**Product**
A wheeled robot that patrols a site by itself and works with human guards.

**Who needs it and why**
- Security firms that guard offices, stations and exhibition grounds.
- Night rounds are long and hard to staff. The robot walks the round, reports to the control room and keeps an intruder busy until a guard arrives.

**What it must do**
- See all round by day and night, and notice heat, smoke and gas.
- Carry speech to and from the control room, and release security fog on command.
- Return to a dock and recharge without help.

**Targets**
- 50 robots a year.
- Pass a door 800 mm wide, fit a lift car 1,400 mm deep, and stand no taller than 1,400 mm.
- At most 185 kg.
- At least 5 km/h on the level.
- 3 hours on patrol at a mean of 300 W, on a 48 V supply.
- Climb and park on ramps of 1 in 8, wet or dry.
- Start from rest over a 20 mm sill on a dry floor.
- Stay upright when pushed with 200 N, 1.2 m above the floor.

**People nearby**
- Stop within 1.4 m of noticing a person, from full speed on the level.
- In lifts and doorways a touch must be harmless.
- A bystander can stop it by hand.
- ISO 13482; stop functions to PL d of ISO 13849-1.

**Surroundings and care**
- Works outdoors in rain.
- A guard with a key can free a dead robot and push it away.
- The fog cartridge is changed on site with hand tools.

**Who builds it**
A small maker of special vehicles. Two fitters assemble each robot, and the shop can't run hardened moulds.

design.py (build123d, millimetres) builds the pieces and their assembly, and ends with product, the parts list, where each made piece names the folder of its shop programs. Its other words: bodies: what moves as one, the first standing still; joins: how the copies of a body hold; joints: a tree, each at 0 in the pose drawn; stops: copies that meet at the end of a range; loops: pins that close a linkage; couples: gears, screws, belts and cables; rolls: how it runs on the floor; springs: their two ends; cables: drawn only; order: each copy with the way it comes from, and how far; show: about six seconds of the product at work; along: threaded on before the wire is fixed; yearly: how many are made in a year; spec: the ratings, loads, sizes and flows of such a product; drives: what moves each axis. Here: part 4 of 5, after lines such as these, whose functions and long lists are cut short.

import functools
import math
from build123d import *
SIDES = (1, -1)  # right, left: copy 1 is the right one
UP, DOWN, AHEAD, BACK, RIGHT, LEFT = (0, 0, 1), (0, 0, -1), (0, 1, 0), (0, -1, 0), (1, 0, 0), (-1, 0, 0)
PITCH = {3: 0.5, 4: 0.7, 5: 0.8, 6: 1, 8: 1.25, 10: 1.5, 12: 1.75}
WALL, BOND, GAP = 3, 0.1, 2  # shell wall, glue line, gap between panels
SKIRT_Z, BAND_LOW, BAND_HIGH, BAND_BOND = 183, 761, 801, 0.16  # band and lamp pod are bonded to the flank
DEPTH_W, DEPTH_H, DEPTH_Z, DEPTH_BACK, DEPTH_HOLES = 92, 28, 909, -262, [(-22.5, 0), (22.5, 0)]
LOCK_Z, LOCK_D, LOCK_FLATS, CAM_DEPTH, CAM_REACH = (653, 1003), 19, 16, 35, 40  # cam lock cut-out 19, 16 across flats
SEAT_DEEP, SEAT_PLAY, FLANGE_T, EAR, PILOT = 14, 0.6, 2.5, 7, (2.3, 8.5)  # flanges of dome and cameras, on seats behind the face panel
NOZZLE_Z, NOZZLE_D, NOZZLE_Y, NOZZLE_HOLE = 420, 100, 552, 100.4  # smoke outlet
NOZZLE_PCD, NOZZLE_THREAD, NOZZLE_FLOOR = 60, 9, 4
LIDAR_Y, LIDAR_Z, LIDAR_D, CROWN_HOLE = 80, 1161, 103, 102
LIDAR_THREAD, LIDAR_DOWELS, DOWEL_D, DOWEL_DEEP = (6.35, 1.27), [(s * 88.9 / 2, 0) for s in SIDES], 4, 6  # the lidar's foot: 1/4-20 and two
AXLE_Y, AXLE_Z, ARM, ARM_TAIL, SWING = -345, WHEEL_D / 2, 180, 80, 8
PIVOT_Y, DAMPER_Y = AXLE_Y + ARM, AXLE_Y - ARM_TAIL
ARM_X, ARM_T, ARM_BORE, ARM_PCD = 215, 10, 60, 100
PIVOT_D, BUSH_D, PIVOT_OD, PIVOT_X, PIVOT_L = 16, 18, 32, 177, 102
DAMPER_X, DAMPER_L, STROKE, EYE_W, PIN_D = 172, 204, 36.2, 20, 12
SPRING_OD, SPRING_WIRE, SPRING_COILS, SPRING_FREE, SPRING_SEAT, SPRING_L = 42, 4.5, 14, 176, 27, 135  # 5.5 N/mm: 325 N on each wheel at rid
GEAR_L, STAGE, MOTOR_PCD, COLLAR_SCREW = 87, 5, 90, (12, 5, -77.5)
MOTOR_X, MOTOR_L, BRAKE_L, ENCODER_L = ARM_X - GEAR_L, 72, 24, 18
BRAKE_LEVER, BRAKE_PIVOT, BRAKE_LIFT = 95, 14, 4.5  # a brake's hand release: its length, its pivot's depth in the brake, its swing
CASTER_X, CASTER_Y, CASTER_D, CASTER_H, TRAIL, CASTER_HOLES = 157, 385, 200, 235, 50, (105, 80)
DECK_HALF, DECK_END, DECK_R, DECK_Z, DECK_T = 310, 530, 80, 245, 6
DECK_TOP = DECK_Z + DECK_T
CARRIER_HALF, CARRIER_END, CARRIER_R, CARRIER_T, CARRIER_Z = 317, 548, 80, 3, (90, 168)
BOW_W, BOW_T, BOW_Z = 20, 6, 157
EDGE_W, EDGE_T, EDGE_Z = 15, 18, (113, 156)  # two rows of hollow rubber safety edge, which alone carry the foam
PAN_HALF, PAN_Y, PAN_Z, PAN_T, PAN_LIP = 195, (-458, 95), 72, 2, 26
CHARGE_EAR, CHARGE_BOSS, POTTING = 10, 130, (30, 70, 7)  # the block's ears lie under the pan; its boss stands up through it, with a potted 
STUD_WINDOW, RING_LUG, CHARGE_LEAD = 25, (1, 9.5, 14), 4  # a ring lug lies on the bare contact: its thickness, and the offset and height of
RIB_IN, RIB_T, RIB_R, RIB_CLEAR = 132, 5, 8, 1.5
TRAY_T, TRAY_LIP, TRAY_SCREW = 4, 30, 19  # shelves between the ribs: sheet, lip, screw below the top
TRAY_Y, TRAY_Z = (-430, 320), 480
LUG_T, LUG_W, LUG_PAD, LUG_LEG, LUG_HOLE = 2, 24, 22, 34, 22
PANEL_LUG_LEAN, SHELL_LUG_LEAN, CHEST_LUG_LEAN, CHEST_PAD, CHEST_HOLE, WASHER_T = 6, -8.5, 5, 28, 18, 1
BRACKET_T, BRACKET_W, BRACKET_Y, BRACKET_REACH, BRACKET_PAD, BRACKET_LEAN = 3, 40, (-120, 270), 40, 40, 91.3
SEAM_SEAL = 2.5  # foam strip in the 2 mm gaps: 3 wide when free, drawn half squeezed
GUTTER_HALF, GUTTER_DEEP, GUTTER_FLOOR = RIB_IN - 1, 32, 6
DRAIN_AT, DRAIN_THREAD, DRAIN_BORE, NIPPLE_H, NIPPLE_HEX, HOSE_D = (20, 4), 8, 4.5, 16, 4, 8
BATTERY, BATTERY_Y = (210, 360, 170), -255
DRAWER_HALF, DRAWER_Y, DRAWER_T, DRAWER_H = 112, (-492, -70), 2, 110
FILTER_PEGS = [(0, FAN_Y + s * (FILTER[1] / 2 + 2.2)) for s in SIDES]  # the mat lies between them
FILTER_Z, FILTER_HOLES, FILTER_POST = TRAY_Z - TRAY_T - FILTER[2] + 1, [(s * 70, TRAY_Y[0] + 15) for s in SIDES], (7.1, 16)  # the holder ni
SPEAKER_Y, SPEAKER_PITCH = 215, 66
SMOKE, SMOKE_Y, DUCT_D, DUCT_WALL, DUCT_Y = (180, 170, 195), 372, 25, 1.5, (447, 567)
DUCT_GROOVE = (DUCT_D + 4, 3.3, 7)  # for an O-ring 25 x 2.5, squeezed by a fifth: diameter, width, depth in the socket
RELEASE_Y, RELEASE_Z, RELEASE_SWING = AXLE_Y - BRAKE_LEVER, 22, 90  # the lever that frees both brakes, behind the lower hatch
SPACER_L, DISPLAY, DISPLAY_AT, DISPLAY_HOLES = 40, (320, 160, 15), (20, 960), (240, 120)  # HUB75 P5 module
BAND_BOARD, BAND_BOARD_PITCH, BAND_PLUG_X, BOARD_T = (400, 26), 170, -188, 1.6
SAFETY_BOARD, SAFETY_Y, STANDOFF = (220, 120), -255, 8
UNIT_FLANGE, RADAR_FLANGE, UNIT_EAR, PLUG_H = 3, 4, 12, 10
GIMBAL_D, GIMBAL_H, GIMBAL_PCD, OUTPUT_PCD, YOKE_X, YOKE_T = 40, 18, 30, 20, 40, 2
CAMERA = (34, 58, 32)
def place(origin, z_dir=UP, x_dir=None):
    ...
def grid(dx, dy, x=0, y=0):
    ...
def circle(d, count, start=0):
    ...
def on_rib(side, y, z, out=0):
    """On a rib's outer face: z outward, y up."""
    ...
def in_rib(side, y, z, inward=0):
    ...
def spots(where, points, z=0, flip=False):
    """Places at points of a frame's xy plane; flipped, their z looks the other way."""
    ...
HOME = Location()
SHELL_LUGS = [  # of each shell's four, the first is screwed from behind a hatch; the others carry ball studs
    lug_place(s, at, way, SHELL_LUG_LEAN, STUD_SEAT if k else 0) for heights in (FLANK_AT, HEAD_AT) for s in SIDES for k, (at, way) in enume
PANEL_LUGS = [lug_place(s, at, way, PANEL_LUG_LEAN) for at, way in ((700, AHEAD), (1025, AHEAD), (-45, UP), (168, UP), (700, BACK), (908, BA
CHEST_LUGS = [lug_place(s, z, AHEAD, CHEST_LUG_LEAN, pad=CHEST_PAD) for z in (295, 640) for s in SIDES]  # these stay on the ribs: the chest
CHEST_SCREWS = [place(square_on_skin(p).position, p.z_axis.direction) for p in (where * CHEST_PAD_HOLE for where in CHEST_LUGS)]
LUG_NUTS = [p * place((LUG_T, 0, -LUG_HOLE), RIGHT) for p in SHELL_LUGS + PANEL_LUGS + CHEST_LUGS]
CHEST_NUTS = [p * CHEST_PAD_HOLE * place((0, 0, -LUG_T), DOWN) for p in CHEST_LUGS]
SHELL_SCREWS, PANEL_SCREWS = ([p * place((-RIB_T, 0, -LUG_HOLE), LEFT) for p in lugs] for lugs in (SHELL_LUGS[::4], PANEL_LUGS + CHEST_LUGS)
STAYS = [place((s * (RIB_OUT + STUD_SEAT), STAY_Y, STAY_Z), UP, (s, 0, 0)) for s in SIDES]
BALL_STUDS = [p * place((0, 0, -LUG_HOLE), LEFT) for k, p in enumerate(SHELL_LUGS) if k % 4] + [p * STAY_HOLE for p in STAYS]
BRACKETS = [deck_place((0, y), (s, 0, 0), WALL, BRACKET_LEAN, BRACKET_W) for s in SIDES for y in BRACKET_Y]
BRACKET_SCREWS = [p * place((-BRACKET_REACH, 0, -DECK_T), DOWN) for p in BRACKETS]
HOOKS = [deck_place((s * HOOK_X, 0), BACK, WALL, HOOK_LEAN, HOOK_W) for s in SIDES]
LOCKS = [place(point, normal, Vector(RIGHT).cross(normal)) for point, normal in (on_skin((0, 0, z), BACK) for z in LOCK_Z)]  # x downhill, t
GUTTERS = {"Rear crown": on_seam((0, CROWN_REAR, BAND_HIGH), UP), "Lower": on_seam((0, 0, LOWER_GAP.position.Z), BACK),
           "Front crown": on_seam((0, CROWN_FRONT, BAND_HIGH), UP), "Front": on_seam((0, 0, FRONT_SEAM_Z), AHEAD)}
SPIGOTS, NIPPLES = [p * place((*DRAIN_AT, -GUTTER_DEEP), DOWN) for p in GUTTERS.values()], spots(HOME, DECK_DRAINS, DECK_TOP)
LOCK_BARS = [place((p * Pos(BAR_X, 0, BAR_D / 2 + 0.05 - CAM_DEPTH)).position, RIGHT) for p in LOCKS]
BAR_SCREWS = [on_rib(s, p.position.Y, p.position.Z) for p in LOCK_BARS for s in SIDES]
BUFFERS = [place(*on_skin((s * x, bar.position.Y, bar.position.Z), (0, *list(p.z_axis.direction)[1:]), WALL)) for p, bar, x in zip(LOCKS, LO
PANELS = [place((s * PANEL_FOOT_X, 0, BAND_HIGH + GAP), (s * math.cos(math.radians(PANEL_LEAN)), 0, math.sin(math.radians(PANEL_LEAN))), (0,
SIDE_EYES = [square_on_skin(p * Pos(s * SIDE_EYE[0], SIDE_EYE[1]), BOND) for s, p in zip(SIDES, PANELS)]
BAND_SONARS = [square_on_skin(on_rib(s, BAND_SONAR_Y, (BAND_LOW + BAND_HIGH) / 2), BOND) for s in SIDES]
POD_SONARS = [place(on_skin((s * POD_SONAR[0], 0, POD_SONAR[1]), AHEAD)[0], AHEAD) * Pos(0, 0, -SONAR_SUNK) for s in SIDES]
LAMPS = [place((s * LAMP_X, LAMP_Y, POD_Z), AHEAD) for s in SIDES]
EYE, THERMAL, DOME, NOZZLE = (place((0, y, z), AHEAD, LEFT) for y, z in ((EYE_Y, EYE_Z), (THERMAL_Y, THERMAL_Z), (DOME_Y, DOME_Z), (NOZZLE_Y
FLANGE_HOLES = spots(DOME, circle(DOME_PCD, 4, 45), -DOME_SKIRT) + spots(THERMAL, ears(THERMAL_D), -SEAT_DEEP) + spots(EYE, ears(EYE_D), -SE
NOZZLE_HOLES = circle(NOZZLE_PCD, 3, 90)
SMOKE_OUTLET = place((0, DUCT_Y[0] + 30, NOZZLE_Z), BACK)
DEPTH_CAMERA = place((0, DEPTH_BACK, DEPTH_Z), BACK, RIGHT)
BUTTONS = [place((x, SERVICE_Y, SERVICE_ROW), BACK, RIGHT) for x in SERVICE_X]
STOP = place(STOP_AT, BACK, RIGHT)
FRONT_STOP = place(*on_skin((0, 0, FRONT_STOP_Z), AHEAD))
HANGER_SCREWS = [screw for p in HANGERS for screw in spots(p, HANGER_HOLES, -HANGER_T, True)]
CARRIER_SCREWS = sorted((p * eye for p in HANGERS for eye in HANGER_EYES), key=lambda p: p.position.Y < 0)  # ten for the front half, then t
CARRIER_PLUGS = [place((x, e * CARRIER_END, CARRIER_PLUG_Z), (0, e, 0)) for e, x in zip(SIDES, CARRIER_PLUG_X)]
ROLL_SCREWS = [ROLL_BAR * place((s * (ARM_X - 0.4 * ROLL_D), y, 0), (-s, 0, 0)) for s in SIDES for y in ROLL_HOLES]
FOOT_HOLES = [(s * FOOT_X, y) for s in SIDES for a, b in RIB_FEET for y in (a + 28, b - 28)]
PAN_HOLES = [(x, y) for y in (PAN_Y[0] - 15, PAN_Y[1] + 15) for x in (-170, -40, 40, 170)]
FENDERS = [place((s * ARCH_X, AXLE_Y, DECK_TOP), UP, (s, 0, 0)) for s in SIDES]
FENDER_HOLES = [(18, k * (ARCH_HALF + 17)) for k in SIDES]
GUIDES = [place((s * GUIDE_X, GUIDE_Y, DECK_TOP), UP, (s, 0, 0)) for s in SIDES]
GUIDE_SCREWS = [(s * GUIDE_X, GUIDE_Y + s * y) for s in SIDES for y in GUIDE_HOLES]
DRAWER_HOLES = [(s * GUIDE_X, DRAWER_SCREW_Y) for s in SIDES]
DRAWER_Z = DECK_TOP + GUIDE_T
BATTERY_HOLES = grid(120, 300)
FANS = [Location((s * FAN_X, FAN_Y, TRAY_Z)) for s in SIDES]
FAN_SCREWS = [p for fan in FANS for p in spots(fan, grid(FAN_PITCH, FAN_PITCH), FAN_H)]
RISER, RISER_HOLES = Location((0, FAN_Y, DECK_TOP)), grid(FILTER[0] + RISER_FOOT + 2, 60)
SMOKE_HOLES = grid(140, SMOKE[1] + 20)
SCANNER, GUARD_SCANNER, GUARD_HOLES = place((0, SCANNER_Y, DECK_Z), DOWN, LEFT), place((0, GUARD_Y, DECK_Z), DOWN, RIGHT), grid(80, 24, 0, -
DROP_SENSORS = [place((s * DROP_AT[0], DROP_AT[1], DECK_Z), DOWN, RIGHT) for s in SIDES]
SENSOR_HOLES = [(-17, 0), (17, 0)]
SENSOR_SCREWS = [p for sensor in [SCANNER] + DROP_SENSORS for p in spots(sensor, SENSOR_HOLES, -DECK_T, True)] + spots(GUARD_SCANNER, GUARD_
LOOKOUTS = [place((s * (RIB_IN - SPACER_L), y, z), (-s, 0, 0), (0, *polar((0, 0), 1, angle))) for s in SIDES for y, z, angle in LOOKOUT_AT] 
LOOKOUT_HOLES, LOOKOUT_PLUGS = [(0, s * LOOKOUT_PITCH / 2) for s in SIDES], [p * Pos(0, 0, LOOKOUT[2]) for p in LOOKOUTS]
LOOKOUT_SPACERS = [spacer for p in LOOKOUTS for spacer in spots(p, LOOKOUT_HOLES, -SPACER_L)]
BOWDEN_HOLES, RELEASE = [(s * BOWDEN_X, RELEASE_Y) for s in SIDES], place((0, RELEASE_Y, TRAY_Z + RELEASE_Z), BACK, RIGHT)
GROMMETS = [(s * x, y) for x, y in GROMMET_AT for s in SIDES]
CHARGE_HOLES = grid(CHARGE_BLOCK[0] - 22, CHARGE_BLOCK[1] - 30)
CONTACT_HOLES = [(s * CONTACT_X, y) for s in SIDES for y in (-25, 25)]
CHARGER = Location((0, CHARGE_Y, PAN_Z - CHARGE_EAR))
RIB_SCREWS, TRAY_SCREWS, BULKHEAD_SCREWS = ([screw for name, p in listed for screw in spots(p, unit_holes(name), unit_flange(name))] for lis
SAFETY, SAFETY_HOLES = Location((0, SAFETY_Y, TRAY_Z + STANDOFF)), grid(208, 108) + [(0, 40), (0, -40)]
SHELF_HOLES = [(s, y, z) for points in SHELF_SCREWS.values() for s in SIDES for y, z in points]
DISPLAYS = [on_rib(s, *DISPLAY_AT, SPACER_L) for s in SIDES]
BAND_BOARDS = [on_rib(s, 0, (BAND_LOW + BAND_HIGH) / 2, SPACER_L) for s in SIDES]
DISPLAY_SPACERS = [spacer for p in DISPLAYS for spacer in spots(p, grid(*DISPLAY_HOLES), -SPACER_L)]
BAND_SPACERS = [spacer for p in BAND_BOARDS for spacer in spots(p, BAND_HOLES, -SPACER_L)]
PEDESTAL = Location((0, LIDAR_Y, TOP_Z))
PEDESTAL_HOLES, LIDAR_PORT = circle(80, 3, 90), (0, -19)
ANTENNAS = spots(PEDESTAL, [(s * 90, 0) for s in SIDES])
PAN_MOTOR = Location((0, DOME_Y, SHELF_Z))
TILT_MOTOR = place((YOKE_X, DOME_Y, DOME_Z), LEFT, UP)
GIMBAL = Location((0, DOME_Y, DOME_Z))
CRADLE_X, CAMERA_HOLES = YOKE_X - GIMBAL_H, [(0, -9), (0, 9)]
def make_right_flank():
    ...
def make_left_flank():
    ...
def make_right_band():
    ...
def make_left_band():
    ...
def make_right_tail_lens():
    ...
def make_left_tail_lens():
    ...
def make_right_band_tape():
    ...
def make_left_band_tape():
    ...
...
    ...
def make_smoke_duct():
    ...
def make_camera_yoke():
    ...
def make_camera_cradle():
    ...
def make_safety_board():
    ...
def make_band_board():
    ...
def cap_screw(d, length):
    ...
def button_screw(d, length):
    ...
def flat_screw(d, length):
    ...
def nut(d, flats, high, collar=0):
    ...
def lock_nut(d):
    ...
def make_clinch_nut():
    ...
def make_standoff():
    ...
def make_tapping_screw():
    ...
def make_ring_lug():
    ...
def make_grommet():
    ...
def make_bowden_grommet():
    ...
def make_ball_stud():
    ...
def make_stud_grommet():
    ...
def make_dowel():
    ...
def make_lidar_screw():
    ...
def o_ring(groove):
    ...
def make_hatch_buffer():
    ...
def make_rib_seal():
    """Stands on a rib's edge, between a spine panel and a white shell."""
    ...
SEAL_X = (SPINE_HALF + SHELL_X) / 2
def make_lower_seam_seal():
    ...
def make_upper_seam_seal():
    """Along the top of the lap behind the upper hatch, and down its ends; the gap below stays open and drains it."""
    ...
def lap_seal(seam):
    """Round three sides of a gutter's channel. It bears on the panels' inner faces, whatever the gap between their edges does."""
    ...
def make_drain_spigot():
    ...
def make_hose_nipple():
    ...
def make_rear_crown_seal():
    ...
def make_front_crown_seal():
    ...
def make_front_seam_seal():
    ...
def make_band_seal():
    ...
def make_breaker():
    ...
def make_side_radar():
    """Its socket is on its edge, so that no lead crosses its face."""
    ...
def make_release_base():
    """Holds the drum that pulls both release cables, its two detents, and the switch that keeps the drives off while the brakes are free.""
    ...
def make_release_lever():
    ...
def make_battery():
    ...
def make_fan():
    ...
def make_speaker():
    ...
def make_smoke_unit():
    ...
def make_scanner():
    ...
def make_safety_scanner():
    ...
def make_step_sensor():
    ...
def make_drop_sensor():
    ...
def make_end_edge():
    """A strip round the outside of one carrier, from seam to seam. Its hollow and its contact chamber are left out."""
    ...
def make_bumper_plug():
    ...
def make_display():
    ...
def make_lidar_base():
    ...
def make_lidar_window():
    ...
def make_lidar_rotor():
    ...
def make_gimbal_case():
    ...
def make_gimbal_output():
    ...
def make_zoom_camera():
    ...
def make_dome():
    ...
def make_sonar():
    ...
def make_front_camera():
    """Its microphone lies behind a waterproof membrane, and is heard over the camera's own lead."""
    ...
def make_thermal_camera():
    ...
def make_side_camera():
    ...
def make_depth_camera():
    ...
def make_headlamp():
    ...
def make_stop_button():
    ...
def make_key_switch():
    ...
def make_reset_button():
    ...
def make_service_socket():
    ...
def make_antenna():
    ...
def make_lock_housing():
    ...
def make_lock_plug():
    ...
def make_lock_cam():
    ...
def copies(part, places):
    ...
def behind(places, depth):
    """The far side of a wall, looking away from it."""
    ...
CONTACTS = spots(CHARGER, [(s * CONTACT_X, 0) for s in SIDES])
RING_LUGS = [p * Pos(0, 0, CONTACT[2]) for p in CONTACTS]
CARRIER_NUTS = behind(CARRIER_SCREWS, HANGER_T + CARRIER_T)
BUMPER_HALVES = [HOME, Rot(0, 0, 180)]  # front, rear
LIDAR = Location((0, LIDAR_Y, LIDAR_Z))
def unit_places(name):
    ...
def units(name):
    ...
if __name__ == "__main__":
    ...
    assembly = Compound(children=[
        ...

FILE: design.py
        *copies(button_screw(5, 8), [p for fender in FENDERS for p in spots(fender, FENDER_HOLES, LUG_T)]),  # Fender screw
        *copies(button_screw(6, 12), HANGER_SCREWS),  # Hanger screw
        HOME * make_front_carrier(),  # Front carrier-1
        HOME * make_rear_carrier(),  # Rear carrier-1
        Location((0, 0, BOW_Z)) * make_nose_bow(),  # Nose bow-1
        *copies(make_clinch_nut(), CARRIER_NUTS),  # Carrier nut
        *copies(button_screw(5, 12), CARRIER_SCREWS),  # Carrier screw
        *copies(make_bumper_plug(), CARRIER_PLUGS),  # Bumper plug
        *copies(nut(12, 17, 4), behind(CARRIER_PLUGS, CARRIER_T)),  # Plug nut
        *copies(make_end_edge(), [p * Pos(0, 0, z) for p in BUMPER_HALVES for z in EDGE_Z]),  # End strip
        *copies(make_bumper(), BUMPER_HALVES),  # Bumper
        HOME * make_belly_pan(),  # Belly pan-1
        *copies(button_screw(5, 8), spots(HOME, PAN_HOLES, DECK_Z - PAN_T, True)),  # Pan screw
        CHARGER * make_charge_block(),  # Charge block-1
        *copies(button_screw(5, 12), spots(CHARGER, CHARGE_HOLES, CHARGE_EAR + PAN_T)),  # Block screw
        *copies(make_charge_contact(), CONTACTS),  # Charge contact
        *copies(turned([(5, 0), (5, 11.4), (3.8, 12)]), CONTACTS),  # Contact stud
        *copies(make_ring_lug(), RING_LUGS),  # Ring lug
        *copies(tube(10, 5.3, 0, 0.5), [p * Pos(0, 0, RING_LUG[0]) for p in RING_LUGS]),  # Stud washer
        *copies(lock_nut(5), [p * Pos(0, 0, RING_LUG[0] + 0.5) for p in RING_LUGS]),  # Stud nut
        *copies(flat_screw(3, 16), spots(CHARGER, CONTACT_HOLES, 0, True)),  # Contact screw
        *copies(lock_nut(3), spots(CHARGER, CONTACT_HOLES, CHARGE_EAR)),  # Contact nut
        *copies(make_potting(), CONTACTS),  # Potting
        *copies(make_grommet(), spots(HOME, GROMMETS, DECK_Z)),  # Grommet
        *copies(make_bowden_grommet(), spots(HOME, BOWDEN_HOLES, DECK_Z)),  # Bowden grommet
        SCANNER * make_scanner(),  # Scanner-1
        GUARD_SCANNER * make_safety_scanner(),  # Safety scanner-1
        *copies(make_drop_sensor(), DROP_SENSORS),  # Drop sensor
        *copies(button_screw(4, 12), SENSOR_SCREWS),  # Sensor screw
        *copies(make_step_sensor(), LOOKOUTS),  # Step sensor
        *copies(cap_screw(3, 50), behind(LOOKOUT_SPACERS, RIB_T)),  # Step sensor screw
        RISER * make_air_riser(),  # Air riser-1
        *copies(button_screw(4, 8), spots(RISER, RISER_HOLES, UNIT_FLANGE)),  # Riser screw
        *copies(make_fan(), FANS),  # Fan
        *copies(cap_screw(4, 30), FAN_SCREWS),  # Fan screw
        Location((0, 0, FILTER_Z)) * make_filter(),  # Filter-1
        Location((0, 0, FILTER_Z)) * make_filter_holder(),  # Filter holder-1
        *copies(tube(FILTER_POST[0], 4, 0, FILTER_POST[1]), spots(HOME, FILTER_HOLES, FILTER_Z - LUG_T)),  # Filter post
        *copies(button_screw(4, 8), spots(HOME, FILTER_HOLES, TRAY_Z)),  # Filter screw
        Location((0, SPEAKER_Y, DECK_TOP)) * make_speaker(),  # Speaker-1
        *copies(button_screw(4, 8), spots(HOME, grid(SPEAKER_PITCH, SPEAKER_PITCH, 0, SPEAKER_Y), DECK_TOP + 3)),  # Speaker screw
        Location((0, SMOKE_Y, DECK_TOP)) * make_smoke_unit(),  # Smoke unit-1
        *copies(button_screw(5, 8), spots(Pos(0, SMOKE_Y, 0), SMOKE_HOLES, DECK_TOP + 3)),  # Smoke screw
        place((0, DUCT_Y[0], NOZZLE_Z), AHEAD) * make_smoke_duct(),  # Smoke duct-1
        *copies(o_ring(DUCT_GROOVE[0]), [p * Pos(0, 0, DUCT_GROOVE[2]) for p in (SMOKE_OUTLET, NOZZLE)]),  # Duct O-ring
        *copies(make_drawer_guide(), GUIDES),  # Drawer guide
        *copies(flat_screw(5, 16), spots(HOME, GUIDE_SCREWS, DRAWER_Z)),  # Guide screw
        Location((0, 0, DRAWER_Z)) * make_battery_drawer(),  # Battery drawer-1
        Location((0, BATTERY_Y, DRAWER_Z + DRAWER_T)) * make_battery(),  # Battery-1
        *copies(button_screw(6, 12), spots(Pos(0, BATTERY_Y, 0), BATTERY_HOLES, DRAWER_Z, True)),  # Battery screw
        *copies(cap_screw(6, 16), spots(HOME, DRAWER_HOLES, DRAWER_Z + DRAWER_T)),  # Drawer screw
        HOME * make_right_rib(),  # Right rib-1
        HOME * make_left_rib(),  # Left rib-1
        *copies(cap_screw(6, 12), spots(HOME, FOOT_HOLES, DECK_TOP + RIB_T)),  # Foot screw
        HOME * make_electronics_tray(),  # Electronics tray-1
        HOME * make_camera_shelf(),  # Camera shelf-1
        HOME * make_top_plate(),  # Top plate-1
        HOME * make_service_panel(),  # Service panel-1
        HOME * make_bulkhead(),  # Bulkhead-1
        HOME * make_stop_wall(),  # Stop wall-1
        HOME * make_front_stop_wall(),  # Front stop wall-1
        *copies(make_lock_bar(), LOCK_BARS),  # Lock bar
        *copies(button_screw(6, 16), BAR_SCREWS),  # Bar screw
        *copies(make_rib_seal(), [Location((s * SEAL_X, 0, 0)) for s in SIDES]),  # Rib seal
        *copies(make_clinch_nut(), [in_rib(*hole, TRAY_T) for hole in SHELF_HOLES]),  # Shelf nut
        *copies(button_screw(5, 12), [on_rib(*hole) for hole in SHELF_HOLES]),  # Shelf screw
        *units("Motor driver"),  # Motor driver
        *units("Contactor"),  # Contactor
        *units("Brake resistor"),  # Brake resistor
        *units("Converter 24 V"),  # Converter 24 V
        *units("Converter 12 V"),  # Converter 12 V
        *units("Charge diode"),  # Charge diode
        *units("Precharge relay"),  # Precharge relay
        *units("Safety controller"),  # Safety controller
        *units("Sensor hub"),  # Sensor hub
        *units("Tilt sensor"),  # Tilt sensor
        *copies(make_side_radar(), unit_places("Side radar")),  # Side radar
        *units("Branch fuses"),  # Branch fuses
        *copies(make_release_base(), unit_places("Release base")),  # Release base
        RELEASE * make_release_lever(),  # Release lever-1
        *copies(make_breaker(), unit_places("Breaker")),  # Breaker
        *units("Fuse block"),  # Fuse block
        *units("Navigation computer"),  # Navigation computer
        *units("Inertial unit"),  # Inertial unit
        *units("Gas sensor"),  # Gas sensor
        *units("Image computer"),  # Image computer
        *units("Router"),  # Router
        *copies(button_screw(4, 8), RIB_SCREWS + TRAY_SCREWS + BULKHEAD_SCREWS),  # Unit screw
        *copies(make_standoff(), spots(SAFETY, SAFETY_HOLES, -STANDOFF - TRAY_T) + spots(HOME, FILTER_PEGS, FILTER_Z - LUG_T)),  # Standoff
        SAFETY * make_safety_board(),  # Safety board-1
        *copies(button_screw(3, 8), spots(SAFETY, SAFETY_HOLES, BOARD_T)),  # Board screw
        *copies(make_display_spacer(), DISPLAY_SPACERS + BAND_SPACERS + LOOKOUT_SPACERS),  # Display spacer
        *copies(make_display(), DISPLAYS),  # Display
        *copies(cap_screw(3, 50), behind(DISPLAY_SPACERS, RIB_T)),  # Display screw
        *copies(make_band_board(), BAND_BOARDS),  # Band board
        *copies(cap_screw(3, 50), [p * Pos(0, 0, SPACER_L + BOARD_T) for p in BAND_SPACERS]),  # Band screw
        BUTTONS[0] * make_key_switch(),  # Key switch-1
        BUTTONS[1] * make_reset_button(),  # Reset button-1
        BUTTONS[2] * make_service_socket(),  # Service socket-1
        *copies(make_stop_button(), [STOP, FRONT_STOP]),  # Stop button
        *copies(nut(22, 27, 6), behind(BUTTONS, TRAY_T) + behind([STOP], WALL + TRAY_T) + behind([FRONT_STOP], WALL + 0.2)),  # Button nut
        *copies(make_antenna(), ANTENNAS),  # Antenna
        *copies(nut(12, 17, 4), behind(ANTENNAS, TRAY_T)),  # Antenna nut
        *copies(make_gimbal_case(), [PAN_MOTOR, TILT_MOTOR]),  # Gimbal motor case
        *copies(make_gimbal_output(), [PAN_MOTOR, TILT_MOTOR]),  # Gimbal motor output
        GIMBAL * make_camera_yoke(),  # Camera yoke-1
        GIMBAL * make_camera_cradle(),  # Camera cradle-1
        GIMBAL * make_zoom_camera(),  # Zoom camera-1
        *copies(button_screw(3, 8), spots(PAN_MOTOR, circle(GIMBAL_PCD, 3), -TRAY_T, True)),  # Pan motor screw
        *copies(button_screw(3, 6), spots(PAN_MOTOR, circle(OUTPUT_PCD, 3), GIMBAL_H + YOKE_T) + spots(TILT_MOTOR, circle(GIMBAL_PCD, 3), -YOKE_T, True)),  # Yoke screw
        *copies(button_screw(3, 6), spots(TILT_MOTOR, circle(OUTPUT_PCD, 3), GIMBAL_H + YOKE_T) + spots(GIMBAL, CAMERA_HOLES, -CAMERA[2] / 2 - YOKE_T, True)),  # Cradle screw
        HOME * make_right_flank(),  # Right flank-1
        HOME * make_left_flank(),  # Left flank-1
        HOME * make_right_band(),  # Right light band-1
        HOME * make_left_band(),  # Left light band-1
        HOME * make_right_band_tape(),  # Right band tape-1
        HOME * make_left_band_tape(),  # Left band tape-1
        HOME * make_right_tail_lens(),  # Right tail lens-1
        HOME * make_left_tail_lens(),  # Left tail lens-1
        HOME * make_right_pod(),  # Right lamp pod-1
        HOME * make_left_pod(),  # Left lamp pod-1
        *copies(make_headlamp(), LAMPS),  # Headlamp
        *copies(make_sonar(), BAND_SONARS + POD_SONARS),  # Sonar
        *copies(make_deck_bracket(), BRACKETS),  # Deck bracket
        *copies(make_shoulder_stay(), STAYS),  # Shoulder stay
        *copies(make_clinch_nut(), behind(BRACKET_SCREWS, DECK_T + BRACKET_T) + behind(BALL_STUDS[-2:], BRACKET_T)),  # Bracket nut
        *copies(button_screw(5, 12), BRACKET_SCREWS),  # Bracket screw
        *copies(make_shell_lug(), SHELL_LUGS),  # Shell lug
        *copies(make_clinch_nut(), LUG_NUTS),  # Lug nut
        *copies(button_screw(5, 10), SHELL_SCREWS),  # Shell screw
        *copies(make_ball_stud(), BALL_STUDS),  # Ball stud
        *copies(make_stud_grommet(), BALL_STUDS),  # Stud grommet
        *copies(make_band_seal(), [Location((0, 0, BAND_HIGH)), Location((0, 0, BAND_HIGH + SEAM_SEAL), (0, 180, 0))]),  # Band seal
        HOME * make_right_head_shell(),  # Right head shell-1
        HOME * make_left_head_shell(),  # Left head shell-1
        PANELS[0] * make_right_head_panel(),  # Right head panel-1
        PANELS[1] * make_left_head_panel(),  # Left head panel-1
        HOME * make_right_panel_tape(),  # Right panel tape-1
        HOME * make_left_panel_tape(),  # Left panel tape-1
        *copies(make_side_camera(), SIDE_EYES),  # Side camera
        HOME * make_chest_panel(),  # Chest panel-1
        NOZZLE * make_nozzle(),  # Nozzle-1
        HOME * make_nozzle_seat(),  # Nozzle seat-1
        *copies(button_screw(4, 10), spots(NOZZLE, NOZZLE_HOLES, -NOZZLE_FLOOR, True)),  # Nozzle screw
        *copies(make_chest_lug(), CHEST_LUGS),  # Chest lug
        *copies(make_clinch_nut(), CHEST_NUTS),  # Chest nut

        *copies(tube(11, 5, -0.2, WASHER_T), CHEST_SCREWS),  # Chest washer
        *copies(button_screw(5, 10), [p * Pos(0, 0, WASHER_T) for p in CHEST_SCREWS]),  # Chest screw
        HOME * make_face_panel(),  # Face panel-1
        DOME * make_dome(),  # Dome-1
        EYE * make_front_camera(),  # Front camera-1
        THERMAL * make_thermal_camera(),  # Thermal camera-1
        HOME * make_dome_seat(),  # Dome seat-1
        HOME * make_camera_seat(),  # Camera seat-1
        *copies(make_tapping_screw(), behind(FLANGE_HOLES, FLANGE_T)),  # Flange screw
        HOME * make_crown(),  # Crown-1
        *copies(make_panel_lug(), PANEL_LUGS),  # Panel lug
        *copies(button_screw(5, 10), PANEL_SCREWS),  # Panel screw
        HOME * make_front_seam_seal(),  # Front seam seal-1
        HOME * make_front_crown_seal(),  # Front crown seal-1
        HOME * make_rear_crown_seal(),  # Rear crown seal-1
        HOME * make_upper_seam_seal(),  # Upper seam seal-1
        HOME * make_lower_seam_seal(),  # Lower seam seal-1
        GUTTERS["Rear crown"] * make_rear_crown_gutter(),  # Rear crown gutter-1
        GUTTERS["Lower"] * make_lower_gutter(),  # Lower gutter-1
        GUTTERS["Front crown"] * make_front_crown_gutter(),  # Front crown gutter-1
        GUTTERS["Front"] * make_front_gutter(),  # Front gutter-1
        HOME * lap_seal("Rear crown"),  # Rear crown lap seal-1
        HOME * lap_seal("Lower"),  # Lower lap seal-1
        HOME * lap_seal("Front crown"),  # Front crown lap seal-1
        HOME * lap_seal("Front"),  # Front lap seal-1
        *copies(make_drain_spigot(), SPIGOTS),  # Drain spigot
        *copies(make_hose_nipple(), NIPPLES),  # Hose nipple
        PEDESTAL * Pos(0, 0, CROWN_TOP - GASKET_T) * make_crown_gasket(),  # Crown gasket-1
        PEDESTAL * make_pedestal(),  # Pedestal-1
        PEDESTAL * make_cable_cowl(),  # Cable cowl-1
        *copies(cap_screw(5, 12), spots(PEDESTAL, PEDESTAL_HOLES, -TRAY_T, True)),  # Pedestal screw
        PEDESTAL * Pos(0, 0, CORD_Z) * o_ring(CORD_GROOVE[0]),  # Lidar O-ring-1
        *copies(make_dowel(), spots(LIDAR, LIDAR_DOWELS, -DOWEL_DEEP)),  # Lidar dowel
        LIDAR * make_lidar_base(),  # Lidar base-1
        LIDAR * make_lidar_window(),  # Lidar window-1
        LIDAR * make_lidar_rotor(),  # Lidar rotor-1
        Location((0, LIDAR_Y, CAP_Z)) * make_lidar_cap(),  # Lidar cap-1
        PEDESTAL * place((0, 0, PEDESTAL_WELL[-1][1]), DOWN) * make_lidar_screw(),  # Lidar screw-1
        HOME * make_recess_panel(),  # Recess panel-1
        HOME * make_camera_sleeve(),  # Camera sleeve-1
        HOME * make_finger_pocket(),  # Finger pocket-1
        DEPTH_CAMERA * make_depth_camera(),  # Depth camera-1
        *copies(button_screw(3, 6), spots(DEPTH_CAMERA, DEPTH_HOLES, -WALL, True)),  # Depth camera screw
        HOME * make_lower_hatch(),  # Lower hatch-1
        HOME * make_black_inset(),  # Black inset-1
        HOME * make_inset_frame(),  # Inset frame-1
        *copies(make_hatch_hook(), HOOKS),  # Hatch hook
        HOME * make_upper_hatch(),  # Upper hatch-1
        HOME * make_hatch_tongue(),  # Hatch tongue-1
        *copies(make_hatch_buffer(), BUFFERS),  # Hatch buffer
        *copies(make_lock_housing(), LOCKS),  # Lock housing
        *copies(nut(LOCK_D, 23, 4), behind(LOCKS, WALL + 0.2)),  # Lock nut
        *copies(make_lock_plug(), LOCKS),  # Lock plug
        *copies(make_lock_cam(), LOCKS),  # Lock cam
        *copies(button_screw(4, 8), behind(LOCKS, CAM_DEPTH + 3)),  # Cam screw
    ])


# ---------------------------------------------------------------- the product
def names(piece, *numbers):
    """Copies of a piece, from one number to another."""
    return [f"{piece}-{k}" for k in range(numbers[0], numbers[-1] + 1)]


def of(k, *pieces):
    """The copies on side k (1 right, 2 left); a pair gives a piece and how many of it a side has."""
    pairs = [p if isinstance(p, tuple) else (p, 1) for p in pieces]
    return [copy for piece, count in pairs for copy in names(piece, (k - 1) * count + 1, k * count)]


def studs(k, piece):
    """The ball studs or their grommets on side k: three of the flank, the stay's, and three of the head shell."""
    return of(k, (piece, 3)) + [f"{piece}-{k + 12}"] + of(k + 2, (piece, 3))


def made(material, finish, *pieces):
    return {p: {"folder": p.lower().replace(" ", "_").replace("-", "_"), "material": material, "finish": finish} for p in pieces}


def standard(name, *pieces):
    return {p: {"bought": name} for p in pieces}


def bought(name, finish, grams, material="steel", **more):
    return {"bought": name, "finish": finish, "material": material, "grams": grams, **more}


def thread(d, z0, z1, points=((0, 0),), male=False, pitch=None):
    return [{"male": male, "d": d, "pitch": pitch or PITCH[d], "from": [x, y, z0], "to": [x, y, z1]} for x, y in points]


def put(copies, way=None, travel=60, **more):
    return {"put": [copies] if isinstance(copies, str) else copies, **({"from": list(way), "travel": travel} if way else {}), **more}


def along(piece, places, first=1, travel=30):
    """One step for each copy, which comes along its own axis."""
    return [put(f"{piece}-{first + i}", p.z_axis.direction, travel) for i, p in enumerate(places)]


def group(name, steps, way, travel):
    return [{"group": name, "steps": steps}, put("@" + name, way, travel)]


def hinge(name, on, moves, at, axis, **more):
    return {"name": name, "type": "hinge", "on": on, "moves": moves, "at": list(at), "axis": list(axis), **more}


HANDS = (("right", 1, 1), ("left", 2, -1))  # name, copy, side
STEEL, SHEET, BAR = "mild steel S235", "aluminium 5052-H32", "aluminium 6061-T6"
WHITE, SLATE, BLACK, FRAME = "#f1f1ee paint", "#39424a paint", "black plastic", "dark grey paint"
MOTOR = "brushless servo motor 48 V 400 W 3000 rpm 1.27 N m, 80 frame, with Hall sensors, 24 V 2.5 N m spring brake with hand release and 1024-line encoder"
GEARBOX = "planetary gearbox 25:1, two stages, size 80, hollow output 20, 110 N m"
DAMPER, CASTER = "coil-over damper 240 x 72 with bump stop", "swivel castor 200 x 50, polyurethane, sealed races, plate 135 x 110, 300 kg"
LIDAR_UNIT, GIMBAL_MOTOR = "16-beam lidar 12 V 8 W with scan motor", "gimbal servo motor 12 V 0.1 N m with driver, encoder and slip ring"
LOCK = "keyed cam lock 19 x 35 with stops"
TYRE = "non-marking solid press-on tyre 300 x 60 - 220, vulcanised to its steel band of bore 219.6"
HAND_RELEASE = "twin-cable release lever with detents, stops and a two-contact switch 24 V 1 A"
BUTTON_NECK = thread(22, 0, -14, male=True, pitch=1.5)

PIECES = {
    **made("ABS", WHITE, "Right flank", "Left flank", "Right head shell", "Left head shell"),
    **made("ABS", SLATE, "Lower hatch", "Upper hatch", "Crown", "Face panel", "Recess panel"),
    **made("PC", "#dfe3e4 plastic", "Right light band", "Left light band", "Right tail lens", "Left tail lens"),
    **made("PC", "#141516 plastic", "Right head panel", "Left head panel"),
    **made("PC", "#141516 plastic", "Black inset", "Inset frame"),
    **made("PC", "#262b30 plastic", "Chest panel"),
    **made("ASA", BLACK, "Camera sleeve", "Finger pocket", "Air riser", "Dome seat", "Camera seat", "Nozzle seat", *(f"{seam} gutter" for seam in GUTTERS)),
    **made("ASA", "#22262a paint", "Right lamp pod", "Left lamp pod"),
    **made("resin", SLATE, "Cable cowl"),
    **made("foam", "#24282c rubber", "Bumper", "Filter"),
    **made("foam", "black rubber", "Crown gasket"),
    **made(BAR, "#2b3036 paint", "Pedestal", "Lidar cap", "Nozzle"),
    **made(BAR, "aluminium", "Hub housing", "Rim", "Display spacer", "Damper spacer", "Lock bar"),
    **made(STEEL, FRAME, "Deck", "Rail", "Cross tube", "Caster beam", "Pivot fork", "Damper tower", "Hanger", "Arm plate", "Pivot tube", "Damper stud", "Front carrier", "Rear carrier", "Nose bow", "Battery drawer"),
    **made("alloy steel 42CrMo4", "black paint", "Anti-roll bar"),
    **made("steel C45", "zinc steel", "Hub shaft", "Inner spacer", "Outer spacer"),
    **made("stainless steel 303", "stainless steel", "Pivot pin", "Damper pin"),
    **made("stainless steel 304", "stainless steel", "Smoke duct"),
    **made("spring steel", "#c0281e paint", "Spring"),
    **made(SHEET, "black paint", "Right rib", "Left rib", "Camera shelf", "Camera yoke", "Camera cradle", "Belly pan", "Fender"),
    **made(SHEET, "aluminium", "Electronics tray", "Top plate", "Service panel", "Bulkhead", "Stop wall", "Front stop wall", "Filter holder", "Panel lug", "Chest lug", "Shell lug", "Deck bracket", "Shoulder stay", "Hatch hook", "Hatch tongue"),
    **made("acetal (POM)", BLACK, "Drawer guide"),
    **made("PVC", "dark grey plastic", "Charge block"),  # the potting bonds to it
    **made("copper", "nickel", "Charge contact"),
    **made("FR4", "green", "Safety board", "Band board"),
    # Every machine screw that has no lock nut is set with medium-strength threadlocker, or has a dry nylon patch where it touches plastic, which the liquid would crack; no join names these
    **standard("ISO4762 M10x20", "Caster screw", "Anti-roll screw"), **standard("ISO7089 M10", "Caster washer", "Anti-roll washer"),
    **standard("ISO4762 M8x35", "Hub screw"), **standard("ISO4762 M6x12", "Foot screw"), **standard("ISO4762 M8x16", "Wheel screw"),
    **standard("ISO4762 M6x20", "Motor screw"), **standard("ISO4762 M6x16", "Drawer screw"), **standard("ISO4762 M5x12", "Pedestal screw"),
    **standard("ISO4762 M4x30", "Fan screw"), **standard("ISO4762 M4x12", "Collar screw"), **standard("ISO4762 M3x50", "Display screw", "Band screw", "Step sensor screw"),
    **standard("ISO7380 M6x16", "Bar screw"), **standard("ISO7380 M6x12", "Hanger screw", "Battery screw"), **standard("ISO7380 M5x12", "Shelf screw", "Block screw", "Bracket screw", "Carrier screw"),
    **standard("ISO7380 M5x10", "Shell screw", "Panel screw", "Chest screw"), **standard("ISO7380 M5x8", "Fender screw", "Pan screw", "Smoke screw"),
    **standard("ISO7380 M4x12", "Sensor screw"), **standard("ISO7380 M4x10", "Nozzle screw"), **standard("ISO7380 M4x8", "Filter screw", "Riser screw", "Speaker screw", "Unit screw", "Cam screw"),
    **standard("ISO7380 M3x8", "Board screw", "Pan motor screw"), **standard("ISO7380 M3x6", "Yoke screw", "Cradle screw", "Depth camera screw"),
    **standard("ISO10642 M5x16", "Guide screw"), **standard("ISO10642 M3x16", "Contact screw"),
    **standard("ISO7040 M12", "Pivot nut"), **standard("ISO7040 M5", "Stud nut"), **standard("ISO10511 M3", "Contact nut"),
    **standard("CLINCH M5", "Shelf nut", "Bracket nut", "Lug nut", "Chest nut", "Carrier nut"), **standard("STANDOFF M3x12", "Standoff"), **standard("DIN6799 9", "E-clip"),
    **standard("BEARING 6205", "Bearing outer ring", "Bearing inner ring"),
    **standard("STUD M5x12", "Contact stud"), **standard("DIN137 M5", "Stud washer"), **standard("STANDOFF M4x16", "Filter post"), **standard("TAPPING 2.9x9.5", "Flange screw"),
    **standard("ISO2338 4x10", "Lidar dowel"), **standard("ORING 102x2.5", "Lidar O-ring"), **standard("ORING 25x2.5", "Duct O-ring"), **standard("FOOT 16x17", "Hatch buffer"),
    "Lidar screw": bought("socket cap screw 1/4-20 x 5/8", "stainless steel", 6, threads=thread(LIDAR_THREAD[0], 0, -15.9, male=True, pitch=LIDAR_THREAD[1])),
    "Ball stud": bought("ball stud M5, ball 7.5", "zinc steel", 5, threads=thread(5, 0, -6, male=True)),
    "Stud grommet": bought("grommet 6 x 12 x 5 for ball stud", "black rubber", 1, "rubber EPDM"),
    "Bowden grommet": bought("grommet 6 x 10 x 6", "black rubber", 1, "rubber EPDM"),
    "Chest washer": bought("sealing washer 5 x 11 x 1.2", "black rubber", 0.1, "rubber EPDM"),
    "Ring lug": bought("crimp ring lug M5 for 2.5 mm2, bent up", "tin", 1.5, "copper"),
    **{f"{hand} {seam} tape": bought(f"glass-fibre tape 20 wide, laid in adhesive behind the {hand.lower()} {seam}", "#e9e9e2 plastic", 25, "glass fibre") for hand in ("Right", "Left") for seam in ("band", "panel")},
    "Rib seal": bought("self-adhesive EPDM foam strip 5 x 4, 2700 long", "black rubber", 7, "foam"),
    "Band seal": bought("self-adhesive EPDM foam strip 3 x 2.5, 820 long", "#9a9d9f rubber", 1, "foam"),
    **{f"{seam} seal": bought(f"self-adhesive EPDM foam strip 3 x 2.5, cut to the {seam.lower()}", "black rubber", 0.3, "foam") for seam in ("Lower seam", "Rear crown", "Front crown", "Front seam")},
    **{f"{lap} seal": bought(f"self-adhesive soft EPDM foam strip 8 x 8, 5 kPa, cut to the {lap.lower()}", "black rubber", 2, "foam") for lap in ("Upper seam", *(f"{seam} lap" for seam in GUTTERS))},
    "Drain spigot": bought("barbed spigot 8 for 6 mm hose, to be bonded in", BLACK, 1, "ABS"),
    "Hose nipple": bought("barbed nipple M8 for 6 mm hose", BLACK, 1, "PA6", threads=thread(DRAIN_THREAD, 0, -GUTTER_FLOOR, male=True)),
    "Potting": bought("two-part polyurethane potting resin, 33 ml", BLACK, 40, "resin"),
    "Retaining ring": bought("circlip DIN 472 52 x 2", "blackened steel", 8, "spring steel", flexible=True),
    "Shaft seal": bought("radial shaft seal 32 x 52 x 7", "black rubber", 14, "rubber NBR"),
    "Shaft nut": bought("self-locking bearing nut M25 x 1.5", "steel", 28, threads=thread(25, 0, 7, pitch=1.5)),
    "Key": bought("parallel key DIN 6885 A 6 x 6 x 22", "steel", 6),
    "Pivot bush": bought("flanged polymer bush 16 x 18 x 17", "#c9b458 plastic", 2, "PA6"),
    "Tyre": bought(TYRE, "#45484b rubber", 2050, "rubber NR"), "Tyre band": bought(TYRE, "steel", 1050),
    "Gearbox case": bought(GEARBOX, "blackened steel", 1700, threads=thread(8, 0, -12, circle(ARM_PCD, 4, 45)) + thread(6, -GEAR_L, 12 - GEAR_L, circle(MOTOR_PCD, 4, 45))),
    "Gearbox output": bought(GEARBOX, "steel", 420), "Gearbox first stage": bought(GEARBOX, "steel", 290),
    "Gearbox sun": bought(GEARBOX, "steel", 90, threads=[{"male": False, "d": 4, "pitch": PITCH[4], **{end: [COLLAR_SCREW[0], y, COLLAR_SCREW[2]] for end, y in (("from", -0.5), ("to", -12))}}]),
    "Motor stator": bought(MOTOR, "black paint", 1450), "Motor rotor": bought(MOTOR, "steel", 600),
    "Brake": bought(MOTOR, "zinc steel", 540), "Brake lever": bought(MOTOR, "zinc steel", 60), "Brake disc": bought(MOTOR, "#6b5a45 plastic", 40),
    "Encoder": bought(MOTOR, BLACK, 60, "PBT-GF30"), "Code disc": bought(MOTOR, "steel", 15),
    "Damper barrel": bought(DAMPER, "black paint", 260, "aluminium"), "Damper rod": bought(DAMPER, "chrome", 160, threads=thread(32, 17, SPRING_SEAT, male=True, pitch=1)),
    "Bump stop": bought(DAMPER, "black rubber", 6, "rubber NR"), "Spring seat": bought("spring preload ring M32 x 1", "aluminium", 20, "aluminium", threads=thread(32, -8, 0, pitch=1)),
    "Caster plate": bought(CASTER, "zinc steel", 1000), "Caster fork": bought(CASTER, "zinc steel", 1150), "Caster wheel": bought(CASTER, "#55585b plastic", 1600, "PA6"),
    "End strip": bought("pressure-sensitive safety edge 15 x 18 x 1660 with 8k2 end resistor, corners formed to R80: trips at 25 N and 3 mm, 9 mm of overtravel", "black rubber", 300, "rubber EPDM"),
    "Bumper plug": bought("sealed panel plug M12, four poles, 24 V 2 A", "nickel", 14, "brass", threads=thread(12, 0, -20, male=True, pitch=1)),
    "Grommet": bought("open grommet 27 x 32 x 6", "black rubber", 5, "rubber EPDM"),
    "Scanner": bought("2D infrared laser scanner 12 V 4 W", BLACK, 130, "PC", threads=thread(4, 0, 8, SENSOR_HOLES)),
    "Safety scanner": bought("safety laser scanner 24 V 4 W, PL d, 275 degrees, switchable protective fields to 3 m, two self-resetting safe outputs and Ethernet", "#d9b310 paint", 670, "aluminium", threads=thread(4, 0, 8, GUARD_HOLES)),
    "Side radar": bought("safety radar 60 GHz 24 V 3 W, PL d, 110 x 30 degrees, two self-resetting safe outputs", BLACK, 130, "PBT-GF30"),
    "Tilt sensor": bought("two-axis safety inclinometer 24 V 1 W, PL d, gyro-compensated", "#d9b310 paint", 110, "aluminium"),
    "Step sensor": bought("infrared laser distance sensor 4 m, 12 V 1 W", BLACK, 30, "PC", threads=thread(3, 0, 8, LOOKOUT_HOLES)),
    "Drop sensor": bought("time-of-flight distance sensor 12 V 0.5 W", BLACK, 20, "PC", threads=thread(4, 0, 8, SENSOR_HOLES)),
    "Fan": bought("fan 80 x 25, 24 V 2 W, with finger guard", BLACK, 85, "PBT-GF30"),
    "Speaker": bought("waterproof speaker 80, 8 ohm 20 W", BLACK, 420),
    "Smoke unit": bought("security fog generator 24 V 60 W with cartridge, thermostat, thermal fuse and trigger input", "#8b9096 paint", 6200),
    "Battery": bought("LiFePO4 battery pack 48 V 28 Ah with BMS protection, thermistors and CAN", "#1f3f6e paint", 15500, "aluminium", threads=thread(6, 0, 12, BATTERY_HOLES)),
    "Motor driver": bought("brushless servo driver 48 V 15 A, 30 A peak, CAN, quick-stop input, safe torque off, encoder output", "#2c2f33 paint", 520, "aluminium"),
    "Contactor": bought("DC contactor 48 V 100 A, coil 24 V 3 W, with mirror contact", BLACK, 380, "PBT-GF30"),
    "Precharge relay": bought("precharge module 48 V with relay and 47 ohm resistor, coil 24 V 1 W", BLACK, 110, "aluminium"),
    "Safety controller": bought("two-channel safety controller 24 V 5 W, PL e, programmable, with safe stop 2, safely limited speed, inputs for 8k2 edges, tilt and two encoders, and safe Ethernet", "#d9b310 plastic", 560, "PC"),
    "Sensor hub": bought("sensor hub 12 V 1 W with 11 fused ports", BLACK, 150, "PC"),
    "Release base": bought(HAND_RELEASE, BLACK, 130, "PA6-GF30"), "Release lever": bought(HAND_RELEASE, "#d3201a plastic", 25, "PA6-GF30"),
    "Branch fuses": bought("blade fuse block 32 V with two buses: fuses 7.5 A, 7.5 A, 3 A and 5 A, 5 A", BLACK, 120, "PBT-GF30"),
    "Brake resistor": bought("braking resistor 5 ohm 200 W in aluminium case with thermal cut-out", "#b8a04a paint", 380, "aluminium"),
    "Converter 24 V": bought("DC-DC converter 48 V to 24 V 240 W", "aluminium", 720, "aluminium"),
    "Converter 12 V": bought("DC-DC converter 48 V to 12 V 240 W and 5 V 60 W", "aluminium", 760, "aluminium"),
    "Charge diode": bought("ideal-diode module 60 V 20 A", BLACK, 120, "aluminium"),
    "Breaker": bought("DC circuit breaker and main switch 60 V 63 A", "#d8d8d4 plastic", 210, "PA6"),
    "Fuse block": bought("fuse block 58 V with bus bars: fuses 60 A, 15 A, 10 A, 10 A", BLACK, 290, "PBT-GF30"),
    "Navigation computer": bought("fanless industrial computer 12 V 45 W with CAN and audio amplifier", "#4a4f55 paint", 2100, "aluminium"),
    "Image computer": bought("fanless image processing computer 12 V 40 W", "#2c2f33 paint", 1600, "aluminium"),
    "Inertial unit": bought("inertial measurement unit 5 V 0.5 W", "#d9731a paint", 45, "aluminium"),
    "Gas sensor": bought("smoke and gas sensor 12 V 1 W", "#d8d8d4 plastic", 60, "ABS"),
    "Router": bought("5G and Wi-Fi router with Ethernet switch 12 V 12 W", "#8b9096 paint", 540, "aluminium"),
    "Antenna": bought("5G and Wi-Fi puck antenna", BLACK, 45, "ASA", threads=thread(12, 0, -14, male=True, pitch=1)),
    **dict.fromkeys(("Antenna nut", "Plug nut"), bought("panel nut M12 x 1", "nickel", 4, "brass", threads=thread(12, 0, 4, pitch=1))),
    "Display": bought("LED matrix display P5 320 x 160 with its own controller, USB, 5 V 20 W", BLACK, 460, "PC", threads=thread(3, 0, 8, grid(*DISPLAY_HOLES))),
    "Key switch": bought("key switch 22, 24 V 1 A", "chrome", 45, "zinc", threads=BUTTON_NECK),
    "Reset button": bought("push button 22, 24 V 1 A", "#2a62b8 plastic", 20, "PA6", threads=BUTTON_NECK),
    "Service socket": bought("Ethernet panel socket 22", BLACK, 20, "PA6", threads=BUTTON_NECK),
    "Stop button": bought("emergency stop button 22, two break contacts, 24 V 2 A", "#d3201a plastic", 35, "PA6", threads=BUTTON_NECK),
    "Button nut": bought("panel nut M22 x 1.5", BLACK, 3, "PA6", threads=thread(22, 0, 6, pitch=1.5)),
    "Gimbal motor case": bought(GIMBAL_MOTOR, "black paint", 55, "aluminium", threads=thread(3, 0, 6, circle(GIMBAL_PCD, 3))),
    "Gimbal motor output": bought(GIMBAL_MOTOR, "aluminium", 25, "aluminium", threads=thread(3, GIMBAL_H, GIMBAL_H - 6, circle(OUTPUT_PCD, 3))),
    "Zoom camera": bought("10x zoom block camera 12 V 3 W", BLACK, 80, "PC", threads=thread(3, -CAMERA[2] / 2, 6 - CAMERA[2] / 2, CAMERA_HOLES)),
    "Dome": bought("clear camera dome 144 with flange and gasket", "clear", 155, "PC"),
    "Front camera": bought("sealed fisheye camera 28 with microphone, flange and gasket, 5 V 1 W", BLACK, 35, "aluminium"),
    "Thermal camera": bought("sealed thermal camera 14 with flange and gasket, 5 V 0.5 W", BLACK, 10, "aluminium"),
    "Side camera": bought("sealed twin wide-angle camera 84 x 22, 5 V 2 W", "#2b3036 plastic", 55, "PC"),
    "Depth camera": bought("stereo depth camera 90 x 25 x 25, 5 V 2 W", "#34383d paint", 75, "aluminium", threads=thread(3, 0, 5, DEPTH_HOLES)),
    "Sonar": bought("sealed ultrasonic sensor 18, 12 V 0.3 W", "#9a9d9f plastic", 12, "PBT-GF30"),
    "Headlamp": bought("sealed LED lamp 44, 24 V 6 W", "chrome", 70, "aluminium"),
    "Lidar base": bought(LIDAR_UNIT, "aluminium", 380, "aluminium", threads=thread(LIDAR_THREAD[0], 0, 10, pitch=LIDAR_THREAD[1])),
    "Lidar window": bought(LIDAR_UNIT, "#101c3a plastic", 180, "PC"), "Lidar rotor": bought(LIDAR_UNIT, "aluminium", 270, "aluminium"),
    "Lock housing": bought(LOCK, "black paint", 25, "zinc", threads=thread(LOCK_D, 0, -CAM_DEPTH + 1, male=True, pitch=1)),
    "Lock plug": bought(LOCK, "chrome", 20, "zinc", threads=thread(4, -CAM_DEPTH - 3, 6 - CAM_DEPTH)),
    "Lock nut": bought("cam lock nut M19 x 1", "zinc steel", 6, threads=thread(LOCK_D, 0, 4, pitch=1)),
    "Lock cam": bought("straight cam 40 for cam lock", "zinc steel", 28),
}

# 167 kg, 330 above the floor, 57% on the drive wheels. 10 degrees take 310 N of the drives' 370 N. The castors mount 25 mm from rest; 50 mm takes a run at 2 km/h.
# The brakes hold 830 N, but the tyres pass only 490 N dry and 310 N at a friction of 0.4. With 0.2 s of delay, an emergency stop from 6 km/h takes 0.8 m dry, a protective stop (1.5 m/s2) 1.26 m.
# The safety controller sets the speed limit from the tilt sensor. Downhill at a friction of 0.4 the robot stops from 6 km/h (to 2 degrees) in 1.24 m, from 4 km/h (to 5) in 0.84 m,
#   from 2 km/h (to 8) in 0.43 m and from 1 km/h (to 10) in 0.34 m. 10 degrees need a friction of 0.37, so routes over 8 degrees are released only dry or on non-slip paving.
# The safety scanner sees 92 degrees to each side; its field reaches 1.5 m past the bumper and 0.3 m beside it. The radars cover the flanks, where the nose swings at 0.3 m/s at most and stops in 80 mm.
#   The step sensors see an edge 1.5 m before the castors, or 0.65 m before the wheels astern.
# Astern, and wherever the fields are shrunk (dock, lift, doorway), only the bumper guards, and the controller holds every point of it to 0.1 m/s. Its strips go by the fast input, 0.05 s to the brakes:
#   3 mm to trip, 5 of delay and 2 to 3 of braking, within a stroke of 12 before the foam has to give.
BODIES, JOINTS, STOPS, LINKS, COUPLES, SPRINGS, DRIVES = {"frame": ["Deck-1"]}, [], [], [], [], [], []
JOINS = [["Deck-1", copy, "weld"] for copy in names("Rail", 1, 2) + names("Cross tube", 1, 2) + names("Damper tower", 1, 2) + ["Caster beam-1"]]  # MIG
CARRIERS = ("Front carrier-1", "Rear carrier-1")
for hand, k, s in HANDS:
    arm, wheel, rotor, stage, barrel, ram, fork, caster, lever = (f"{hand} {n}" for n in ("arm", "wheel", "rotor", "first stage", "damper barrel", "damper rod", "caster fork", "caster wheel", "brake lever"))
    hub, low_eye, high_eye = (s * ARM_X, AXLE_Y, AXLE_Z), (s * DAMPER_X, DAMPER_Y, AXLE_Z), (s * DAMPER_X, DAMPER_Y, AXLE_Z + DAMPER_L)
    BODIES |= {
        arm: of(k, "Arm plate", "Pivot tube", "Damper stud", ("Pivot bush", 2), "Hub housing", ("Bearing outer ring", 2), "Outer spacer", "Retaining ring", "Shaft seal",
                "Gearbox case", ("Hub screw", 4), "Motor stator", "Brake", "Encoder", ("Motor screw", 4), "E-clip", ("Anti-roll washer", 2), ("Anti-roll screw", 2)),
        wheel: of(k, "Hub shaft", ("Bearing inner ring", 2), "Inner spacer", "Shaft nut", "Key", "Gearbox output", "Rim", "Tyre", "Tyre band", ("Wheel screw", 6)),
        stage: of(k, "Gearbox first stage"), rotor: of(k, "Motor rotor", "Gearbox sun", "Collar screw", "Brake disc", "Code disc"),
        barrel: of(k, "Damper barrel"), ram: of(k, "Damper rod", "Spring seat", "Bump stop"), fork: of(k, "Caster fork"), caster: of(k, "Caster wheel"), lever: of(k, "Brake lever"),
    }
    JOINTS += [
        hinge(arm, "frame", arm, (s * PIVOT_X, PIVOT_Y, AXLE_Z), LEFT, range=[-SWING, SWING]),
        hinge(wheel, arm, wheel, hub, LEFT), hinge(stage, arm, stage, hub, LEFT), hinge(rotor, arm, rotor, hub, LEFT),
        hinge(barrel, "frame", barrel, high_eye, RIGHT, range=[-1, 1]),  # it rocks 0.9 degrees over the arm's travel
        {"name": ram, "type": "slide", "on": barrel, "moves": ram, "at": low_eye, "axis": UP, "range": [-STROKE, STROKE]},
        hinge(fork, "frame", fork, (s * CASTER_X, CASTER_Y, CASTER_H - 20), UP), hinge(caster, fork, caster, (s * CASTER_X, CASTER_Y - TRAIL, CASTER_D / 2), LEFT),
        hinge(lever, arm, lever, (s * (MOTOR_X - MOTOR_L - BRAKE_PIVOT), AXLE_Y, AXLE_Z), (0, 0, s), range=[0, BRAKE_LIFT]),
    ]
    LINKS.append({"between": [ram, arm], "at": low_eye, "axis": RIGHT})
    STOPS += [{"joint": arm, "at": SWING, "between": of(k, "Bump stop", "Damper barrel")}, {"joint": arm, "at": -SWING, "between": of(k, "Damper rod", "Damper barrel")}]
    COUPLES += [{"follows": stage, "drive": wheel, "ratio": STAGE, "between": of(k, "Gearbox first stage", "Gearbox output"), "unit": True},
                {"follows": rotor, "drive": stage, "ratio": STAGE, "between": of(k, "Gearbox sun", "Gearbox first stage"), "unit": True},
                {"follows": lever, "drive": "brake release", "ratio": BRAKE_LIFT / RELEASE_SWING, "cable": True}]
    SPRINGS.append({"copy": f"Spring-{k}", "from": [ram, [*low_eye[:2], AXLE_Z + SPRING_SEAT]], "to": [barrel, [*low_eye[:2], AXLE_Z + SPRING_SEAT + SPRING_L]]})
    DRIVES.append({"joint": wheel, "by": of(k, "Motor stator", "Motor rotor"), "rated": 28, "peak": 60, "speed": 636, "brake": True})  # 1.27 N m x 25 x 0.9; 6 km/h
    flank, band, pod, head, panel, lens, band_tape, panel_tape = (f"{hand.title()} {n}-1" for n in ("flank", "light band", "lamp pod", "head shell", "head panel", "tail lens", "band tape", "panel tape"))
    JOINS += [
        ["Cross tube-1", f"Pivot fork-{k}", "weld"], [*of(k, "Arm plate", "Pivot tube"), "weld"], [*of(k, "Arm plate", "Damper stud"), "weld"],
        *([f"Pivot tube-{k}", bush, "press"] for bush in of(k, ("Pivot bush", 2))), *([f"Hub housing-{k}", ring, "press"] for ring in of(k, ("Bearing outer ring", 2), "Shaft seal")),
        *([f"Hub shaft-{k}", ring, "press"] for ring in of(k, ("Bearing inner ring", 2))),
        [*of(k, "Rim", "Tyre band"), "press"], [*of(k, "Hub shaft", "Key"), "press"], [*of(k, "Motor rotor", "Gearbox sun"), "clamp"], [*of(k, "Hub housing", "Retaining ring"), "snap"],
        [f"Damper stud-{k}", f"E-clip-{k}", "snap"], [f"Damper pin-{k}", f"E-clip-{k + 2}", "snap"],
        *([flank, copy, "glue"] for copy in [band, pod] + of(k, ("Shell lug", 4), ("Deck bracket", 2), "Shoulder stay")),  # methacrylate adhesive
        [pod, f"Headlamp-{k}", "glue"], [band, f"Sonar-{k}", "glue"], [pod, f"Sonar-{k + 2}", "glue"],  # sealant
        [band, lens, "glue"], [flank, band_tape, "glue"], [band, band_tape, "glue"], [head, panel_tape, "glue"], [panel, panel_tape, "glue"],
        [*of(k, "Charge contact", "Contact stud"), "press"], ["Deck-1", f"Bowden grommet-{k}", "snap"], *(["Filter holder-1", copy, "press"] for copy in (f"Filter post-{k}", f"Standoff-{k + 6}")),
        *([head, copy, "glue"] for copy in [panel] + of(k + 2, ("Shell lug", 4))), [panel, f"Side camera-{k}", "glue"],
        *([holder, copy, "glue"] for holder in (CARRIERS[k - 1], f"Bumper-{k}") for copy in of(k, ("End strip", 2))),  # acrylic tape
        *([CARRIERS[k - 1], copy, "press"] for copy in of(k, ("Carrier nut", 10))), ["Charge block-1", f"Potting-{k}", "glue"],
        ["Black inset-1", f"Hatch hook-{k}", "glue"], [f"Shoulder stay-{k}", f"Bracket nut-{k + 4}", "press"], ["Pedestal-1", f"Lidar dowel-{k}", "press"],
        [f"{hand.title()} rib-1", f"Rib seal-{k}", "glue"], [band, f"Band seal-{k}", "glue"],
        *([f"{hand.title()} rib-1", copy, "snap"] for copy in studs(k, "Stud grommet")), *([*pair, "snap"] for pair in zip(studs(k, "Ball stud"), studs(k, "Stud grommet"))),
    ]
SPRINGS.append({"copy": "Anti-roll bar-1", "from": ["right arm", ROLL_SCREWS[0].position], "to": ["left arm", ROLL_SCREWS[2].position]})
BACKING = ["Camera sleeve-1", "Finger pocket-1"]
SEAM_SEALS = {"Chest panel-1": ["Front seam seal-1"], "Crown-1": ["Front crown seal-1", "Rear crown seal-1"], "Recess panel-1": ["Lower seam seal-1"], "Finger pocket-1": ["Upper seam seal-1"]}
SHELF_NUTS = {"Electronics tray-1": (1, 6), "Camera shelf-1": (7, 10), "Top plate-1": (11, 14), "Service panel-1": (15, 18), "Bulkhead-1": (19, 22), "Stop wall-1": (23, 26), "Front stop wall-1": (27, 30)}
